Welding shops keep asking us for a locking C-clamp to hold plate and flanges while they tack. The fitter has a torch or the work in one hand, so the clamp has to close and lock with the other, stay shut on its own, and lock again on the same thickness without being reset. He should be able to add some pressure while it's locked, and free it with a finger, under 100 N even at full load. I want 2 kN at the tips from a 300 N squeeze.

It should take anything from 0.5 mm sheet to 50 mm thick. On 10 mm plate the tips must land 65 mm in from the edge, past a 25 mm lip on either face, and on release it has to open far enough to come off over that lip with the setting untouched. Keep it under 0.75 kg. At any setting it must go in a 350 mm drawer, and it should hang on the 4 mm hooks that shops have on their walls. It will live in damp vans and grinding dust. It isn't for lifting.

Plan on 50,000 a year, at about 8 euros each to make. We're a forge and press shop, so dies are fine at that number, but long machining on each piece isn't. Two limits to design round: our rod bender can flatten only the ends of a rod, and our spring coiler makes only short, plain hooks.

# The design

## What 2 kN at the tips does inside

The 65 mm reach, some slack and the back of the jaws put the tips 111.5 mm from the jaw pivot. The jaw must therefore hold 2 kN × 111.5 mm = 223 Nm. Whatever closes it works on a much shorter arm, so the inside of the clamp sees several times the tip load.

Positions below are (x, z) in mm, from a point on the adjusting screw's axis above the jaw pivot. x runs rearward.

## Locking with one hand

| Option | At the brief's limits | Verdict |
|---|---|---|
| Plain screw clamp | M12 × 1.75 needs 14 turns to clear the 25 mm lip, every time | two hands, and the setting is lost |
| Cam lever | 25 mm at the tips is 6 mm at a pivot 27 mm from the jaw's. That needs 3 mm eccentricity, and at a friction of 0.1 a disc 60 mm across | too bulky |
| Over-centre toggle | passes dead centre and rests on a stop | chosen |

The moving jaw turns at A (0, -3.5). The lower handle pushes it at B (-4, -30). A link joins the handle at C (23, -17.8) and bears at its tail E (66, 0).

- **Thrust:** line B-E passes 22.8 mm from A, so the toggle carries 223 Nm / 22.8 mm = 9.8 kN.
- **Lock:** C stands 0.6 mm past line B-E. The thrust holds the link's foot on its stop with 9.8 kN × 0.58 mm = 5.7 Nm.
- **Opening:** swinging the toggle 63° shortens B-E from 76 to 66 mm. From shut, the tips then open 45 mm, enough for the lip.

## Setting the thickness

A screw at the tip would need 40 turns of 1.25 mm pitch for 50 mm, and its spindle would stick out of the jaw. A screw behind the link's tail moves the tips about 5 mm a turn, so 50 mm takes about 10 turns. The lock's geometry stays the same at every setting. This also lets the user add pressure while locked.

The price is that the screw takes the toggle's thrust, 9.0 kN along its axis. The weakest section of the M8 × 1.25 screw is its 6 mm nose, which must pass through the collar: 9.0 kN / 28.3 mm² = 318 MPa. Its lead angle is about 3°, so it locks itself.

## One sheet as handle, guide and nut

| Frame | For and against |
|---|---|
| One forging, jaw and handle together | stiff, but needs a deep bore and a long slot cut in every piece; heavy |
| Sheet handle with a turned nut | one more piece to make and fix |
| Sheet handle curled to a tube, necked and tapped | press work, apart from tapping and brazing the seam; chosen for the 8 euros |

The link ends in a 9 mm ball that slides in the 10 mm bore. The slot below is 6 mm wide, so the ball can't drop out. It enters through a 9.5 mm keyhole at the rear, which the screw then bars. The sunk grip panel brings the roof to 0.1 mm above the ball.

At the widest setting the ball lifts the roof with 2.9 kN, 50 mm behind the front of the panel: 145 Nm. The sheet is 3 mm for this. I estimate 680 MPa at its lower edge, against a tensile strength of about 1000 MPa. The steel's core can yield from about 640 MPa, so at 2 kN the frame may stay bent. A hard pull on the crank can pass 2 kN, so the sheet must be thicker; the gauge has to be worked out, and costs weight.

The screw's nose has a cup 4.6 mm across for the ball: 9.0 kN / 17 mm² = 530 MPa over the whole cup, and more where the ball first touches, so both are hardened.

## Letting go

A finger lever lies in the lower handle, pinned at (41, -19.5), with its end 82 mm behind the pin. The link's foot rests on its floor, so the lever is both stop and release. Dead centre lies only 1.8° away. The foot is a rocker: it is pushed close to the pin while the load is high, and farther out for travel.

A spring then swings the jaw open and keeps the ball in the cup. It has 25 coils of 0.9 mm wire, 1.52 N/mm, stretched 21.4 mm when shut: 33 N. At the widest it still pulls 13 N. As the coiler makes only plain hooks, the jaw's heel is thinned to 2.4 mm at the spring's eye.

## Pieces and how they are made

| Piece | Material | Process and what it asks |
|---|---|---|
| Fixed jaw | 16MnCr5 | drop forged, root milled, tip ground; 5° draft |
| Moving jaw | 42CrMo4 | drop forged, heel milled and drilled, tip ground, hardened |
| Fixed handle | 16MnCr5, 3 mm as drawn, to be thicker | blanked, pressed, curled, brazed, tapped; one sheet thickness, collar coined |
| Moving handle | C45, 2 mm | blanked, pressed, pierced, hardened; holes clear of the bends |
| Toggle link | 42CrMo4 | drop forged, drilled, hardened; 5° draft |
| Release lever | 16MnCr5, 1.5 mm | blanked, pressed, hardened, blackened |
| Crank screw | 42CrMo4 | forged, turned, threaded, hardened, blackened |
| Spring | spring steel | coiled, stress relieved, oiled |
| Three rivets and a pin | C10C | cold headed; the rivets case hardened except at the tail |

Jaw and handle of the frame share one steel, so one cycle hardens them after brazing. The crank is forged because its hanging eye sits in a flat at the elbow, where our bender can't flatten a rod. All but the screw, lever and spring are nickel plated against damp. No piece is bought finished.

The rivets work in double shear. The toggle rivet is the most stressed: 9.8 kN / (2 × 28.3 mm²) = 173 MPa. The link's boss fills the handle to 0.2 mm a side, to keep the bending down.

## Order of assembly

1. Put the jaw's root in the fixed handle, stake and braze. Tap, harden and plate the frame.
2. Hook the spring on the handle's ear while it can be reached.
3. Pin the lever in the moving handle, then rivet in the link.
4. Pass the ball through the keyhole and slide it forward.
5. Hook the spring to the moving jaw and set the jaw and handle rivets.
6. Run in the screw, oil the joints and try the lock.

## Check against the brief

| Target | Verdict |
|---|---|
| One hand, stays shut, repeats its setting | the lock and the setting are met by the layout; one hand's reach is to be tried, as the longer handles open wider |
| 2 kN from a 300 N squeeze | **missed**: an estimated 1.3 to 1.5 kN; both handles must be longer, by a length still to be worked out; if the 46 mm that the drawer leaves isn't enough, the toggle's arm B-C must be shorter too, which costs some opening |
| Bear 2 kN | **not shown**: the frame is the tightest place and may yield as drawn; it needs the thicker sheet, then a test |
| Add pressure while locked | met, but the full 2 kN needs about 7.5 Nm, some 280 N at the grip |
| Release under 100 N at full load | **missed** when dry: about 90 N estimated with oiled pivots, over 100 N dry; the finger lever must be longer, reach past the longer lower handle and get more room to lift below the upper handle and the crank, all worked out for dry pivots and tested |
| 0.5 to 50 mm | met: 0.05 to about 60 mm |
| 65 mm in, past a 25 mm lip | met: about 75 mm; some 32 mm for the lip on 10 mm plate |
| Come off over the lip | met as drawn: about 45 mm of opening; a shorter B-C must still clear the 25 mm lip |
| Under 0.75 kg | about 0.63 kg estimated as drawn; the thicker sheet and the longer handles and finger lever can use up the 0.12 kg left, so to be weighed with them |
| 350 mm drawer | met as drawn: 288 mm shut, 304 mm at the widest; the longer handles may add no more than the 46 mm left |
| 4 mm hook | met: the eye is 5 mm at its narrowest |
| Damp and dust | to be tested; the pivots are plain and need oil |
| 8 euros | not costed; the nut formed in the handle and the riveted joints serve it |

Weak spots I accept:

- The jaws spring about 4 mm at 2 kN. That takes up the squeeze, but lets the lock tolerate small changes in thickness.
- The moving jaw has 0.14 mm of play between the cheeks, which may let its tip wander 0.6 mm either way.
- At the widest setting each tip meets the surface about 17° off square, on the edge of its land.
- At the widest setting, the spring's drag only just keeps the crank from turning under its own weight.
- Nothing stops the screw from being wound right out.

The model below still has the 3 mm frame, the short handles and the short finger lever. I won't release it until all three are changed.

design.py (build123d, millimetres) builds the pieces and their assembly, and ends with product, the parts list, where each made piece names the folder of its shop programs. Its other words: bodies: what moves as one, the first standing still; joins: how the copies of a body hold; joints: a tree, each at 0 in the pose drawn; after: joints that move first; holds_by: the pair that keeps a setting, or hand, or load; stops: copies that meet at the end of a range; loops: pins that close a linkage; couples: gears, screws, belts and cables; springs: their two ends; order: each copy with the way it comes from, and how far; show: about six seconds of the product at work; stands: false if it is held, hung or bolted down; set: formed after fitting; yearly: how many are made in a year; spec: the ratings, loads, sizes and flows of such a product; turn: leaves its place by turning.

FILE: design.py
"""Locking C-clamp with crank adjuster and release lever, shut and locked.

Jaws, handles and lever share one origin: on the screw's axis, above the jaw pivot.
Outlines are lists of (x, z, corner radius).
"""

from math import dist

from build123d import *


# Linkage, as (x, z). Locked, the toggle pivot stands 0.6 past the line from the handle pivot to the link's tail.
JAW_PIVOT, HANDLE_PIVOT, TOGGLE_PIVOT, LEVER_PIVOT = (0, -3.5), (-4, -30), (23, -17.8), (41, -19.5)
TAIL = (66, 0)  # middle of the link's ball, on the screw's axis
TOGGLE_SWING, LEVER_SWING, CRANK_TURNS = 63, 24, 13  # the turns open the locked tips to 64
RIVET_D, TOGGLE_RIVET_D, LEVER_PIN_D = 6.5, 6, 3  # shanks
SEAT_PLAY, RUN_PLAY = 0.1, 0.2  # of a rivet in the walls, and in the piece that turns on it

# Jaws; they flare to wide tips, whose crowns are ground to a land
JAW_T, DRAFT, JAW_EDGE_R = 8, 5, 1.2
MOVING_JAW_T = 7.9  # runs between cheeks that are brazed to the fixed jaw
TIP_Z, TIP_GAP, TIP_R, TIP_T, TIP_RAMP = -5, 0.05, 4, 12, (6, 13.5)
TIP_STOCK = 0.45
JAW_FRONT, JAW_BOTTOM, ROOT_REAR, TANG_END = -115.5, -56.5, -1.8, 20
FIXED_TIP, MOVING_TIP = TIP_Z - TIP_STOCK, TIP_Z - TIP_GAP + TIP_STOCK
FIXED_JAW = [(JAW_FRONT, FIXED_TIP, TIP_R), (-106.8, FIXED_TIP, TIP_R), (-100.2, 33.8, 9), (-27.9, 35.4, 9),
             (-22.5, -7.5, 7), (-14.3, -7.5, 3), (-3.6, 3.8, 6.5), (4.3, 3.8, 6.5), (8.3, -2.6, 2.5),  # root, clear of the moving jaw
             (TANG_END, -2.6, 2.5), (TANG_END, 5.3, 2.5), (9, 7.5, 30), (ROOT_REAR, 8.6, 1.5),  # tang, under the handle's back
             (ROOT_REAR, 13, 3), (-5.2, 20.5, 10), (-13, 53.8, 19), (-116.2, 51.7, 16)]
MOVING_JAW = [(JAW_FRONT, MOVING_TIP, TIP_R), (-114.8, JAW_BOTTOM, 15), (-26.8, JAW_BOTTOM, 13), (-12.5, -37, 4),
              (2, -36, 6), (2, -25.5, 3), (-0.5, -21.5, 2), (1.8, -19, 3), (1.8, -12, 3),
              (6, -6, 6), (6, 2.5, 6), (-3, 2.5, 6), (-14, -9.3, 15),  # pivot boss
              (-36, -39.9, 8), (-99.2, -39.9, 8), (-106.6, MOVING_TIP, TIP_R)]
EYE, EYE_D, EYE_RECESS_D = (-1.2, -17.3), 3, 8.4
EYE_T = 2.4
STAKE, STAKE_D, STAKE_DEPTH = (-14.5, 4), 7, 0.3  # closes each cheek on the root for brazing
PEG_R, PEG_H = 4, 1  # the dome that the stake drives into a forged dimple in the root

# Channels: runs of sections (x, half width, z of the back, height of the back's curve)
FIXED_SHEET, MOVING_SHEET, BRAZE_GAP = 3, 2, 0.02  # the fixed handle is the beam that carries the toggle's 10 kN
CHEEK, FORK = JAW_T / 2 + BRAZE_GAP + FIXED_SHEET, MOVING_JAW_T / 2 + RUN_PLAY + MOVING_SHEET
TUBE_R, TUBE_START, NECK = 8, 34, (91, 99)
BORE_R = TUBE_R - FIXED_SHEET
FIXED_RUNS = [[(-26, CHEEK, 14, 5.5), (-14, CHEEK, 13.8, 5.5), (ROOT_REAR, CHEEK, 13, 5.5)],
              [(ROOT_REAR, CHEEK, 13, 5.5), (9, CHEEK, 11.7, 5.8), (TANG_END, CHEEK, 9.8, 6.5)],
              [(TANG_END, CHEEK, 9.8, 6.5), (25, 7.3, 9, 7), (30, 7.8, 8.3, 7.7), (TUBE_START, TUBE_R, TUBE_R, TUBE_R)],
              [(TUBE_START, TUBE_R, TUBE_R, TUBE_R), (NECK[0], TUBE_R, TUBE_R, TUBE_R)]]
FIXED_RIM, LIP_BLEND, LIP_Z = -20, (53, 58), -6.5
FIXED_CHEEK = [(-24, 16, 0), (-22.8, -15.3, 15), (30, -7.9, 150), (LIP_BLEND[0], LIP_Z, 0)]
JAW_SLOT_Z = 12.3
# Underside of the tube. The ball goes in through the keyhole, which the screw then bars; a lug on each lip stops it in front
LIP_GAP, KEYHOLE_X, KEYHOLE_D, SEAM = 6, 89, 9.5, 0.1
LUG_L, LUG_W, LUG_RISE = 2.5, 1.8, 2
EAR_X, EAR_L, EAR_W = 45, 7.5, 3
EAR_Z, EAR_BEND_R, EAR_ANGLE = 6.1, 3, 50

# Neck and collar, curled from the handle's own sheet and tapped ISO M8 x 1.25: (x, radius, corner radius)
THREAD_D, PITCH = 8, 1.25
COLLAR_R, COLLAR_END = 5.75, 109
COLLAR_WALL = 2.5  # coined from the sheet
NECK_OUTSIDE = [(NECK[0], TUBE_R, 0), (95.3, TUBE_R, 12), (NECK[1], COLLAR_R, 1.5), (COLLAR_END, COLLAR_R, 1.2)]
NECK_INSIDE = [(COLLAR_END, COLLAR_R - COLLAR_WALL, 0), (98.3, COLLAR_R - COLLAR_WALL, 2), (94.6, BORE_R, 9.5), (NECK[0], BORE_R, 0)]

HANDLE_W, HANDLE_BACK, HANDLE_END, STEP = 7, -28, 102.3, (2, 5)
MOVING_RUNS = [[(-12, FORK, -44, 4.5), (STEP[0], FORK, -37.3, 4.5)],
               [(STEP[0], FORK, -37.3, 4.5), (STEP[1], HANDLE_W, -36.7, 4.5)],
               [(x, HANDLE_W, back, curve) for x, back, curve in
                ((STEP[1], -36.7, 4.5), (20, -32.7, 5), (35, -30, 5.7), (50, -28.9, 6), (65, -28.4, 6), (80, HANDLE_BACK, 6))],
               [(x, HANDLE_W, HANDLE_BACK, 6) for x in (80, 104)]]
MOVING_RIM = -8
MOVING_SIDE = [(-10.6, -37.7, 6.3), (STEP[1], -34.8, 0), (STEP[1], -40, 0), (HANDLE_END, -40, 0), (HANDLE_END, -26.3, 1), (98, -22.8, 8),
               (51, -17.6, 70), (26.5, -10.8, 22), (-10.6, -25.5, 6.3)]

# Grip panels, sunk round their pips
PANEL_DEPTH, PIP_PITCH, PIP_R, PIP_HALF_L, PIP_H = 0.4, 5.5, 1.4, 2.1, 0.35
FIXED_PANEL = [(32, 10, 0), (38, 0.8, 7), (90.5, 0.8, 2), (90.5, 10, 0)]
FIXED_PIPS = [(42.5 + i * PIP_PITCH, 6.6) for i in range(9)] + [(45.2 + i * PIP_PITCH, 4) for i in range(8)]
MOVING_PANEL = [(41.5, -31, 0), (100, -31, 0), (100, -25.8, 0), (46, -20.2, 8)]
MOVING_PIPS = [(50.5 + i * PIP_PITCH, -25 - i * 0.3) for i in range(9)]

# Release lever: it lies on the handle's floor and straddles the link's foot
LEVER_T, LEVER_HALF_W, LEVER_BACK, LEVER_RIM, LEVER_END = 1.5, 4.5, HANDLE_BACK + MOVING_SHEET, -6, 122.7
LEVER_TOE = 33  # ends the lift on the handle's floor
LEVER_RUNS = [[(x, LEVER_HALF_W, LEVER_BACK, LEVER_HALF_W) for x in (LEVER_TOE - 1, LEVER_END + 1)]]
LEVER_SIDE = [(LEVER_TOE, -18.5, 2), (LEVER_TOE, -23.6, 1), (40, -28, 0), (LEVER_END, -28, 0), (LEVER_END, -25, 1), (117.5, -21.3, 2),
              (64.5, -16.6, 32), (53.3, -9.7, 2)]

# Toggle link. Its foot is the stop, and a rocker: the lever's floor takes it close to the pin, where the load is
# greatest, and rolls out along it for travel. Its toe lands on the handle's floor and ends the opening
LINK_T, LINK_EDGE_R, TAIL_R = 5, 1.6, 4.5
LINK_BOSS_R, LINK_BOSS_W = 5, 9.6  # fills the handle, so that the rivet is sheared and not bent
FOOT_Z = LEVER_BACK + LEVER_T + 0.27  # its flanks seat in the lever's round floor
LINK = [(21.5, -13.8, 12), (55.5, 0.2, 10), (65, 2.5, 0), (67, -2.5, 0), (59, -7.4, 10), (49.5, -11.3, 2),
        (65.5, FOOT_Z + 2, 2), (52.5, FOOT_Z, 80), (44, FOOT_Z, 2), (44, -13.6, 3),  # foot
        (24, -22, 12), (9.9, -22, 1.9), (9.9, -18, 1.9)]  # toe

# Crank screw, about the eye in its web; a cup in its nose seats the link's ball
CRANK_X, ROD_D, CRANK_EYE, CRANK_EYE_ANGLE = 137.7, 7, (6.4, 5), 40
WEB_T, NOSE_D, NOSE_L, NOSE_EDGE, CUP_R, CUP_DEPTH = 4.4, 6, 3.5, 0.3, 4.8, 0.6
NOSE_X = TAIL[0] + TAIL_R - CUP_DEPTH - CRANK_X
THREAD_END = -20
# Round sections of the elbow before it is flattened: (x, z, diameter, slope)
ELBOW = [(-15.5, 0, ROD_D, 0), (-11, -0.5, 8.4, 0), (-5.5, -0.8, 9.8, 5), (1, 1.7, 10.2, 45), (3.3, 8.5, 9.5, 75), (4.4, 14, 7.5, 80)]
ARM_START, ARM_SLOPE, ARM_L = (5, 17.5), 80, 10.8
GRIP_SLOPE, GRIP_L, GRIP_BEND_R, GRIP_END_R = -4, 27.5, 7.5, 1.5
WEB_FLAT_R, WEB_RUN_OUT_R = 7, 15.5
SHANK = [(NOSE_X, NOSE_D / 2 - NOSE_EDGE), (NOSE_X + NOSE_EDGE, NOSE_D / 2), (NOSE_X + NOSE_L, NOSE_D / 2),
         (NOSE_X + NOSE_L + (THREAD_D - NOSE_D) / 2, THREAD_D / 2), (THREAD_END, THREAD_D / 2),
         (THREAD_END + 1.5, ROD_D / 2), (ELBOW[0][0], ROD_D / 2)]  # x, radius

# Rivets: (shank, grip, head diameter, head height)
PIVOT_RIVET = (RIVET_D, 2 * CHEEK, 8, 1.6)
HANDLE_RIVET = (RIVET_D, 2 * FORK, 8, 1.6)
TOGGLE_RIVET = (TOGGLE_RIVET_D, 2 * HANDLE_W, 7.2, 1.5)
LEVER_PIN = (LEVER_PIN_D, 2 * HANDLE_W, 3.8, 0.8)
HEAD_RIM = 0.3

# Extension spring, from the jaw's eye to the ear. Its hook at the jaw is a plain loop without a long leg
SPRING_D, SPRING_WIRE = 6.5, 0.9
SPRING_COILS, SPRING_FREE_L = 25, 34  # pulls 33 N shut and 13 N at the widest
SPRING_FROM = Vector(EYE[0] + 0.6, 0, EYE[1] + 0.25)
SPRING_TO = Vector(50.8, 0, 3.7)
SPRING_L = (SPRING_TO - SPRING_FROM).length


def outline(corners):
    with BuildSketch() as sketch:
        Polygon(*[(x, z) for x, z, _ in corners], align=None)
        for x, z, radius in corners:
            if radius:
                fillet(sketch.vertices().sort_by_distance((x, z, 0))[0], radius)
    return sketch.sketch


def side_prism(corners):
    """A side outline, drawn out through the whole width."""
    with BuildPart() as prism:
        with BuildSketch(Plane.XZ):
            add(outline(corners))
        extrude(amount=2 * TUBE_R, both=True)
    return prism.part


def cross_holes(places, diameter):
    """Holes along y, through the part that is being built."""
    with Locations(Plane.XZ), Locations(*places):
        Cylinder(diameter / 2, 4 * TUBE_R, mode=Mode.SUBTRACT)


def jaw_forging(corners, thickness, side):
    """A jaw before machining, flared toward its tip; side is 1 above the tips and -1 below."""
    flat, ramp = (TIP_Z + side * rise for rise in TIP_RAMP)
    face, far = -thickness / 2, TIP_Z + side * 70
    with BuildPart() as relief:
        with BuildSketch(Plane.YZ.offset(JAW_FRONT)):
            add(outline([(-TIP_T / 2, TIP_Z - side, 0), (-TIP_T / 2, flat, 5), (face, ramp, 3), (face, far, 0), (-TIP_T, far, 0), (-TIP_T, TIP_Z - side, 0)]))
        extrude(amount=20, both=True)
        with Locations((JAW_FRONT + 20, face, 0)):
            Box(150, TIP_T / 2, 150, align=(Align.MIN, Align.MAX, Align.CENTER))
    with BuildPart() as jaw:
        with BuildSketch(Plane.XZ):
            add(outline(corners))
        extrude(amount=TIP_T / 2 + 0.2, taper=DRAFT)
        add(relief.part, mode=Mode.SUBTRACT)
        sides = jaw.faces().filter_by(lambda face: face.normal_at().Y < -0.9)
        fillet([edge for edge in sides.edges() if sum(edge in face.edges() for face in sides) == 1], JAW_EDGE_R)
        mirror(about=Plane.XZ)
    return jaw.part


def tip_land(z):
    """Grinds the crown off a tip at the height z, on the part that is being built."""
    with Locations((JAW_FRONT, 0, z)):
        Box(6 * TIP_R, TIP_T, 2 * TIP_STOCK, mode=Mode.SUBTRACT)


def peg_balls():
    """The balls whose caps are the stakes' pegs, and the dimples for them."""
    with BuildPart() as balls:
        with Locations(*[(STAKE[0], side * (JAW_T / 2 - PEG_H + PEG_R), STAKE[1]) for side in (1, -1)]):
            Sphere(PEG_R)
    return balls.part


def make_fixed_jaw():
    with BuildPart() as jaw:
        add(jaw_forging(FIXED_JAW, JAW_T, 1))
        add(peg_balls(), mode=Mode.SUBTRACT)
        tip_land(FIXED_TIP)
    return jaw.part


def moving_jaw_forging():
    """The heel is thinned from both sides round the spring's eye."""
    with BuildPart() as jaw:
        add(jaw_forging(MOVING_JAW, MOVING_JAW_T, -1))
        with BuildPart(mode=Mode.PRIVATE) as recess:
            with BuildSketch(Plane.XZ.offset(EYE_T / 2)), Locations(EYE):
                Circle(EYE_RECESS_D / 2)
            extrude(amount=JAW_T / 2, taper=-2 * DRAFT)
            fillet(recess.faces().sort_by(Axis.Y)[-1].edges(), JAW_EDGE_R)
            mirror(about=Plane.XZ)
        add(recess.part, mode=Mode.SUBTRACT)
    return jaw.part


def make_moving_jaw():
    with BuildPart() as jaw:
        add(moving_jaw_forging())
        tip_land(MOVING_TIP)
        cross_holes([JAW_PIVOT, HANDLE_PIVOT], RIVET_D + RUN_PLAY)
        cross_holes([EYE], EYE_D)
    return jaw.part


def channel_body(runs, rim, inset=0):
    """A channel as a solid block, from its curved back to the level rim; with inset, the room inside it."""
    way = 1 if runs[0][0][2] > rim else -1
    with BuildPart() as body:
        for run in runs:
            for x, half, back, curve in run:
                half, shoulder = half - inset, back - way * curve
                with BuildSketch(Plane.YZ.offset(x)):
                    with BuildLine():
                        EllipticalCenterArc((0, shoulder), half, curve - inset, start_angle=90 - 90 * way, arc_size=180)
                        Polyline((-half, shoulder), (-half, rim), (half, rim), (half, shoulder))
                    make_face()
            loft()
    return body.part


def grip_panel(runs, rim, corners, pips):
    """The skin that the die sinks, less the pips on both sides."""
    floor = channel_body(runs, rim, PANEL_DEPTH)
    with BuildPart() as pip:
        with BuildSketch():
            Ellipse(PIP_HALF_L, PIP_R)
            split(bisect_by=Plane.XZ)
        revolve(axis=Axis.X)
    with BuildPart() as panel:
        add(side_prism(corners))
        add(floor, mode=Mode.SUBTRACT)
        hits = [hit for x, z in pips for hit in floor.find_intersection_points(Axis((x, 0, z), (0, 1, 0)))]
        with Locations(*[Plane(point - normal * (PIP_R - PIP_H), x_dir=Vector(1, 0, 0) - normal * normal.X, z_dir=normal)
                         for point, normal in hits]):
            add(pip.part, mode=Mode.SUBTRACT)
    return panel.part


def fixed_handle_form():
    with BuildPart() as form:
        add(channel_body(FIXED_RUNS, FIXED_RIM))
        add(grip_panel(FIXED_RUNS, FIXED_RIM, FIXED_PANEL, FIXED_PIPS), mode=Mode.SUBTRACT)
    return form.part


def fixed_handle_room():
    """The panel is embossed, so the wall keeps its thickness and the roof guides the ball."""
    with BuildPart() as room:
        add(channel_body(FIXED_RUNS, FIXED_RIM, FIXED_SHEET))
        add(side_prism(FIXED_PANEL) - channel_body(FIXED_RUNS, FIXED_RIM, FIXED_SHEET + PANEL_DEPTH), mode=Mode.SUBTRACT)
    return room.part


def fixed_handle_channel(rear):
    """The fixed handle as an open channel, up to its neck; rear continues the edge of its walls behind the cheeks."""
    with BuildPart() as handle:
        add(fixed_handle_form())
        add(fixed_handle_room(), mode=Mode.SUBTRACT)
        add(side_prism(FIXED_CHEEK + rear + [(rear[-1][0], TUBE_R + 2, 0), (TUBE_START, 16, 0)]), mode=Mode.INTERSECT)
        with Locations((ROOT_REAR + 0.1, 0, 0)):  # the jaw's root goes through the back
            Box(30, 2 * (CHEEK - FIXED_SHEET), 40, align=(Align.MAX, Align.CENTER, Align.CENTER), mode=Mode.SUBTRACT)
            with Locations((0, 0, JAW_SLOT_Z)):
                Box(30, 20, 10, align=(Align.MAX, Align.CENTER, Align.MIN), mode=Mode.SUBTRACT)
        cross_holes([JAW_PIVOT], RIVET_D + SEAT_PLAY)
    return handle.part


def make_fixed_handle():
    """Behind the cheeks the walls curl in to lips, and close to a neck and a collar with a brazed seam."""
    with BuildPart() as handle:
        add(fixed_handle_channel([(LIP_BLEND[0], 0, 0), (NECK[0], 0, 0)]))
        with BuildSketch(Plane.YZ.offset(LIP_BLEND[0])), Locations((BORE_R, 0)):
            Rectangle(FIXED_SHEET, -LIP_Z, align=(Align.MIN, Align.MAX))
        with BuildSketch(Plane.YZ.offset(LIP_BLEND[1])):
            Circle(TUBE_R)
            Circle(BORE_R, mode=Mode.SUBTRACT)
            with Locations((LIP_GAP / 2, 0)):
                Rectangle(TUBE_R, TUBE_R, align=(Align.MIN, Align.MAX), mode=Mode.INTERSECT)
        mirror(loft(), about=Plane.XZ)
        with BuildSketch(), Locations((LIP_BLEND[1], -BORE_R)):
            Rectangle(NECK[0] - LIP_BLEND[1], FIXED_SHEET, align=(Align.MIN, Align.MAX))
        revolve(axis=Axis.X, revolution_arc=180)
        with BuildSketch(Plane.YZ.offset(LIP_BLEND[1]), mode=Mode.PRIVATE) as lugs:  # half sheared upward from the lips
            Circle(TUBE_R)
            Circle(BORE_R, mode=Mode.SUBTRACT)
            Rectangle(LIP_GAP + 2 * LUG_W, TUBE_R, align=(Align.CENTER, Align.MAX), mode=Mode.INTERSECT)
            Rectangle(LIP_GAP, 2 * TUBE_R, mode=Mode.SUBTRACT)
        extrude(lugs.sketch, LUG_L, mode=Mode.SUBTRACT)
        extrude(Pos(0, 0, LUG_RISE) * lugs.sketch, LUG_L)
        with BuildSketch():  # neck and collar
            add(outline(NECK_OUTSIDE + NECK_INSIDE))
        revolve(axis=Axis.X)
        with BuildSketch(Plane.YZ.offset(NECK[0])):  # thread
            Circle(THREAD_D / 2)
        extrude(amount=COLLAR_END - NECK[0], mode=Mode.SUBTRACT)
        with BuildSketch():  # slot for the link, keyhole and seam
            with Locations((KEYHOLE_X, 0)):
                Rectangle(KEYHOLE_X - LIP_BLEND[1], LIP_GAP, align=(Align.MAX, Align.CENTER))
                Circle(KEYHOLE_D / 2)
                Rectangle(COLLAR_END - KEYHOLE_X, SEAM, align=(Align.MIN, Align.CENTER))
        extrude(amount=-TUBE_R - 1, mode=Mode.SUBTRACT)
        with Locations((EAR_X, 0, 0)):  # window of the ear
            Box(EAR_L, EAR_W, 2 * TUBE_R, align=(Align.MIN, Align.CENTER, Align.MIN), mode=Mode.SUBTRACT)
        with BuildSketch(Plane.XZ):  # ear for the spring
            with BuildLine():
                bend = JernArc((EAR_X - 0.5, EAR_Z), (1, 0), EAR_BEND_R, -EAR_ANGLE)
                PolarLine(bend @ 1, EAR_L - bend.length, direction=bend % 1)
            trace(line_width=FIXED_SHEET - PANEL_DEPTH)
        extrude(amount=EAR_W / 2, both=True)
        with BuildPart():  # stakes: a peg inside each cheek, and the punch's ring outside
            add(peg_balls())
            Box(60, 2 * CHEEK - FIXED_SHEET, 60, mode=Mode.INTERSECT)
        with Locations(*[Pos(STAKE[0], side * CHEEK, STAKE[1]) * Rot(90, 0, 0) for side in (1, -1)]):
            Cylinder(STAKE_D / 2, 2 * STAKE_DEPTH, mode=Mode.SUBTRACT)
    return handle.part


def moving_handle_form():
    with BuildPart() as form:
        add(channel_body(MOVING_RUNS, MOVING_RIM))
        add(grip_panel(MOVING_RUNS, MOVING_RIM, MOVING_PANEL, MOVING_PIPS), mode=Mode.SUBTRACT)
    return form.part


def make_moving_handle():
    with BuildPart() as handle:
        add(moving_handle_form())
        add(channel_body(MOVING_RUNS, MOVING_RIM, MOVING_SHEET), mode=Mode.SUBTRACT)
        add(side_prism(MOVING_SIDE), mode=Mode.INTERSECT)
        with Locations((STEP[1], 0, HANDLE_BACK)):  # the floor is cut back for the jaw's heel
            Box(20, 2 * (FORK - MOVING_SHEET), 40, align=(Align.MAX, Align.CENTER, Align.CENTER), mode=Mode.SUBTRACT)
        cross_holes([HANDLE_PIVOT], RIVET_D + SEAT_PLAY)
        cross_holes([TOGGLE_PIVOT], TOGGLE_RIVET_D + SEAT_PLAY)
        cross_holes([LEVER_PIVOT], LEVER_PIN_D + SEAT_PLAY)
    return handle.part


def make_release_lever():
    with BuildPart() as lever:
        add(channel_body(LEVER_RUNS, LEVER_RIM))
        add(channel_body(LEVER_RUNS, LEVER_RIM, LEVER_T), mode=Mode.SUBTRACT)
        add(side_prism(LEVER_SIDE), mode=Mode.INTERSECT)
        cross_holes([LEVER_PIVOT], LEVER_PIN_D + RUN_PLAY)
    return lever.part


def link_forging():
    """The ball bears on the screw's nose, and is too wide to pop out between the tube's lips."""
    with BuildPart() as link:
        with BuildSketch(Plane.XZ):
            add(outline(LINK))
        extrude(amount=LINK_T / 2, taper=DRAFT)
        fillet(link.faces().sort_by(Axis.Y)[0].edges(), LINK_EDGE_R)
        with BuildSketch(Plane.XZ), Locations(TOGGLE_PIVOT):
            Circle(LINK_BOSS_R)
        extrude(amount=LINK_BOSS_W / 2, taper=DRAFT)
        fillet(link.faces().sort_by(Axis.Y)[0].edges(), LINK_EDGE_R / 2)
        mirror(about=Plane.XZ)
        with Locations(Pos(TAIL[0], 0, TAIL[1]) * Rot(0, 70, 0)):
            Sphere(TAIL_R)
    return link.part

def make_toggle_link():
    with BuildPart() as link:
        add(link_forging())
        cross_holes([TOGGLE_PIVOT], TOGGLE_RIVET_D + RUN_PLAY)
    return link.part

def crank_head():
    """All that lies behind the thread: the flattened elbow, the arm and the grip."""
    heading = lambda slope: Vector(1, 0, 0).rotate(Axis.Y, -slope)
    sections = [Plane((x, 0, z), x_dir=heading(slope + 90), z_dir=heading(slope)) for x, z, _, slope in ELBOW]
    arm = Plane((ARM_START[0], 0, ARM_START[1]), x_dir=heading(ARM_SLOPE + 90), z_dir=heading(ARM_SLOPE))
    knee = arm.origin + heading(ARM_SLOPE) * ARM_L
    with BuildPart() as head:
        with BuildSketch(arm):
            Circle(ROD_D / 2)
        with BuildLine():
            FilletPolyline(arm.origin, knee, knee + heading(GRIP_SLOPE) * GRIP_L, radius=GRIP_BEND_R)
        sweep()
        fillet(head.faces().sort_by(Axis.X)[-1].edges(), GRIP_END_R)
        for plane, diameter in [*zip(sections, (row[2] for row in ELBOW)), (arm, ROD_D)]:
            with BuildSketch(plane):
                Circle(diameter / 2)
        loft()
        with BuildSketch():  # both faces of the web, running out into the rod
            add(outline([(0, WEB_T / 2, 0), (WEB_FLAT_R, WEB_T / 2, 20), (2 * WEB_RUN_OUT_R - WEB_FLAT_R, ROD_D - WEB_T / 2, 0), (0, ROD_D, 0)]))
            mirror(about=Plane.XZ)
        revolve(axis=Axis.Y, mode=Mode.SUBTRACT)
        with BuildSketch(Plane.XZ):  # eye, sunk from both sides
            SlotOverall(*CRANK_EYE, rotation=CRANK_EYE_ANGLE)
        extrude(amount=ROD_D / 2, both=True, taper=-2 * DRAFT, mode=Mode.SUBTRACT)
    return head.part


def make_crank_screw():
    with BuildPart() as crank:
        add(crank_head())
        with BuildSketch(Plane.XZ):
            Polygon((NOSE_X, 0), *SHANK, (SHANK[-1][0], 0), align=None)
        revolve(axis=Axis.X)
        with Locations(Pos(NOSE_X + CUP_DEPTH - CUP_R, 0, 0) * Rot(0, 90, 0)):
            Sphere(CUP_R, mode=Mode.SUBTRACT)
    return crank.part


def rivet_head(head_d, head_h):
    """A low dome on z = 0."""
    with BuildPart() as head:
        with BuildSketch(Plane.XZ):
            with BuildLine():
                TangentArc((0, head_h), (head_d / 2, HEAD_RIM), tangent=(1, 0))
                Polyline((head_d / 2, HEAD_RIM), (head_d / 2, 0), (0, 0), (0, head_h))
            make_face()
        revolve(axis=Axis.Z)
    return head.part


def rivet(shank_d, grip, head_d, head_h):
    """As set, with a head at each end."""
    with BuildPart() as part:
        Cylinder(shank_d / 2, grip)
        with Locations(Pos(0, 0, grip / 2), Pos(0, 0, -grip / 2) * Rot(180, 0, 0)):
            add(rivet_head(head_d, head_h))
    return part.part


def make_pivot_rivet():
    return rivet(*PIVOT_RIVET)


def make_handle_rivet():
    return rivet(*HANDLE_RIVET)


def make_toggle_rivet():
    return rivet(*TOGGLE_RIVET)


def make_lever_pin():
    return rivet(*LEVER_PIN)


def make_spring():
    with BuildPart() as spring:
        with BuildSketch():
            Circle(SPRING_D / 2)
            Circle(SPRING_D / 2 - SPRING_WIRE, mode=Mode.SUBTRACT)
        extrude(amount=SPRING_L)
    return spring.part


def at(point):
    """A point of the linkage in the product's frame, where the lower jaw stands on the floor."""
    return [point[0], 0, point[1] - JAW_BOTTOM]


if __name__ == "__main__":
    datum = Pos(0, 0, -JAW_BOTTOM)
    crosswise = Rot(90, 0, 0)
    assembly = Compound(children=[
        datum * make_fixed_handle(),  # Fixed handle-1
        datum * make_fixed_jaw(),  # Fixed jaw-1
        datum * make_moving_jaw(),  # Moving jaw-1
        datum * make_moving_handle(),  # Moving handle-1
        datum * make_toggle_link(),  # Toggle link-1
        datum * make_release_lever(),  # Release lever-1
        datum * Pos(CRANK_X, 0, 0) * make_crank_screw(),  # Crank screw-1
        datum * Plane(SPRING_FROM, x_dir=(0, 1, 0), z_dir=SPRING_TO - SPRING_FROM).location * make_spring(),  # Spring-1
        Pos(*at(JAW_PIVOT)) * crosswise * make_pivot_rivet(),  # Pivot rivet-1
        Pos(*at(HANDLE_PIVOT)) * crosswise * make_handle_rivet(),  # Handle rivet-1
        Pos(*at(TOGGLE_PIVOT)) * crosswise * make_toggle_rivet(),  # Toggle rivet-1
        Pos(*at(LEVER_PIVOT)) * crosswise * make_lever_pin(),  # Lever pin-1
    ])


ACROSS, TIP, CLAMP_FORCE = [0, -1, 0], (JAW_FRONT + TIP_R, TIP_Z), 2000
product = {
    "name": "Locking C-clamp with crank adjuster",
    "yearly": 50000,
    "pieces": {
        # Set: curled at the rear and staked to the jaw's root while soft; the frame is then brazed, tapped, hardened and plated
        "Fixed handle": {"folder": "fixed_handle", "material": "case-hardening steel 16MnCr5", "finish": "nickel", "set": True,
                         "threads": [{"male": False, "d": THREAD_D, "pitch": PITCH, "from": [NECK[1], 0, 0], "to": [COLLAR_END, 0, 0]}]},
        "Fixed jaw": {"folder": "fixed_jaw", "material": "case-hardening steel 16MnCr5", "finish": "nickel"},
        "Moving jaw": {"folder": "moving_jaw", "material": "alloy steel 42CrMo4", "finish": "nickel"},
        "Moving handle": {"folder": "moving_handle", "material": "steel C45", "finish": "nickel"},
        "Toggle link": {"folder": "toggle_link", "material": "alloy steel 42CrMo4", "finish": "nickel"},
        "Release lever": {"folder": "release_lever", "material": "case-hardening steel 16MnCr5", "finish": "blackened steel"},
        "Crank screw": {"folder": "crank_screw", "material": "alloy steel 42CrMo4", "finish": "blackened steel",
                        "threads": [{"male": True, "d": THREAD_D, "pitch": PITCH, "from": [NOSE_X + NOSE_L, 0, 0], "to": [THREAD_END, 0, 0]}]},
        "Spring": {"folder": "spring", "material": "spring steel", "finish": "oiled spring steel"},
        "Pivot rivet": {"folder": "pivot_rivet", "material": "cold-heading steel C10C", "finish": "nickel", "set": True},
        "Handle rivet": {"folder": "handle_rivet", "material": "cold-heading steel C10C", "finish": "nickel", "set": True},
        "Toggle rivet": {"folder": "toggle_rivet", "material": "cold-heading steel C10C", "finish": "nickel", "set": True},
        "Lever pin": {"folder": "lever_pin", "material": "cold-heading steel C10C", "finish": "nickel", "set": True},
    },
    "bodies": {
        "frame": ["Fixed handle-1", "Fixed jaw-1", "Pivot rivet-1"],
        "jaw": ["Moving jaw-1"],
        "handle": ["Moving handle-1", "Handle rivet-1", "Toggle rivet-1", "Lever pin-1"],
        "link": ["Toggle link-1"],
        "lever": ["Release lever-1"],
        "screw": ["Crank screw-1"],
    },
    "joins": [  # the frame is of one steel: staked, copper brazed in a furnace, then case hardened and plated as one
        ["Fixed jaw-1", "Fixed handle-1", "braze"],
        ["Pivot rivet-1", "Fixed handle-1", "stake"], ["Handle rivet-1", "Moving handle-1", "stake"],
        ["Toggle rivet-1", "Moving handle-1", "stake"], ["Lever pin-1", "Moving handle-1", "stake"],
    ],
    "joints": [
        {"name": "jaw", "type": "hinge", "on": "frame", "moves": "jaw", "at": at(JAW_PIVOT), "axis": ACROSS},
        # The link's ball rocks and slides in the tube
        {"name": "tail", "type": "turn-slide", "on": "frame", "moves": "link", "at": at(TAIL), "axis": [1, 0, 0], "about": ACROSS,
         "range": {"slide": [0, PITCH * CRANK_TURNS], "turn": [-2, 28]}},
        # 0 is locked; dead centre lies at 1.8, and the load holds the link's foot on the lever's floor
        {"name": "toggle", "type": "hinge", "on": "link", "moves": "handle", "at": at(TOGGLE_PIVOT), "axis": [0, 1, 0], "range": [0, TOGGLE_SWING],
         "holds_by": "hand"},
        # The lever doesn't wait for the toggle: its floor drives the link over centre, and 11 degrees open at full lift
        {"name": "release", "type": "hinge", "on": "handle", "moves": "lever", "at": at(LEVER_PIVOT), "axis": ACROSS,
         "range": [0, LEVER_SWING], "after": {"toggle": 12}, "holds_by": "hand"},
        # The thread locks itself. The crank turns whether the toggle is locked or open, and goes 3/4 of a turn below 0 as the jaws spring;
        # no stop ends its range, and like all such screws it can be wound right out
        {"name": "crank", "type": "screw", "on": "frame", "moves": "screw", "at": at((COLLAR_END, 0)), "axis": [1, 0, 0],
         "pitch": PITCH, "range": [0, 360 * CRANK_TURNS], "after": {"toggle": 0}},
    ],
    "loops": [{"between": ["jaw", "handle"], "at": at(HANDLE_PIVOT), "axis": ACROSS}],
    # No teeth: the screw's cup pushes the ball, and the spring and the load bring it back
    "couples": [{"follows": "tail.slide", "drive": "crank", "ratio": PITCH / 360, "between": ["Toggle link-1", "Crank screw-1"]}],
    "stops": [
        {"joint": "toggle", "at": 0, "between": ["Toggle link-1", "Release lever-1"]},
        {"joint": "toggle", "at": TOGGLE_SWING, "between": ["Toggle link-1", "Moving handle-1"]},
        {"joint": "release", "at": 0, "between": ["Release lever-1", "Moving handle-1"]},
        {"joint": "release", "at": LEVER_SWING, "between": ["Release lever-1", "Moving handle-1"]},
        {"joint": "crank", "at": 0, "between": ["Moving jaw-1", "Fixed jaw-1"]},
    ],
    "springs": [{"copy": "Spring-1", "from": ["jaw", at((SPRING_FROM.X, SPRING_FROM.Z))], "to": ["frame", at((SPRING_TO.X, SPRING_TO.Z))]}],
    "order": [
        {"put": ["Fixed jaw-1"]},
        {"put": ["Fixed handle-1"], "from": [1, 0, 0], "travel": 50},
        # The spring is hooked on the ear while the channel is open, and stretched as the jaw is brought to its rivets
        {"put": ["Spring-1"], "from": list((SPRING_FROM - SPRING_TO).normalized()), "travel": 80},
        {"group": "toggle", "steps": [
            {"put": ["Moving handle-1"]},
            {"put": ["Release lever-1"], "from": [0, 0, 1], "travel": 25},
            {"put": ["Lever pin-1"], "from": [0, -1, 0], "travel": 20},
            {"put": ["Toggle link-1"], "from": [0, 0, 1], "travel": 25},
            {"put": ["Toggle rivet-1"], "from": [0, -1, 0], "travel": 20}]},
        {"put": ["@toggle"], "path": [[KEYHOLE_X - TAIL[0], 0, 0], [0, 0, -30]]},
        {"put": ["Moving jaw-1"], "path": [[-5, 0, -8], [-40, 0, -30]]},
        {"put": ["Pivot rivet-1", "Handle rivet-1"], "from": [0, -1, 0], "travel": 20},
        {"put": ["Crank screw-1"], "from": [1, 0, 0], "travel": 45},
    ],
    "show": [
        {"move": {"release": 20, "toggle": 9.2}, "seconds": 0.6},
        {"move": {"toggle": TOGGLE_SWING, "release": 0}, "seconds": 1},
        {"move": {"toggle": 0}, "seconds": 1.2},
        {"move": {"crank": 1080, "toggle": 0}, "seconds": 1.6},
        {"move": {"crank": 0, "toggle": 0}, "seconds": 1.6},
    ],
    "stands": False,
    "spec": {
        "size": [290, None, 110],
        "loads": [{"on": "Moving jaw-1", "newtons": CLAMP_FORCE, "way": [0, 0, -1], "at": at(TIP)}],
        # With oiled pivots a squeeze of 300 N locks 1.3 to 1.5 kN, and the lever frees even 2 kN with 90 N.
        # The full 2 kN is a limit, not a hand's figure: it takes a squeeze of 440 N or more, or 7.5 Nm on the crank, which alone is listed
        "work": [{"drive": "crank", "by": "hand", "out": "jaw", "travel": 33, "newtons": round(CLAMP_FORCE * dist(TIP, JAW_PIVOT))}],
    },
}
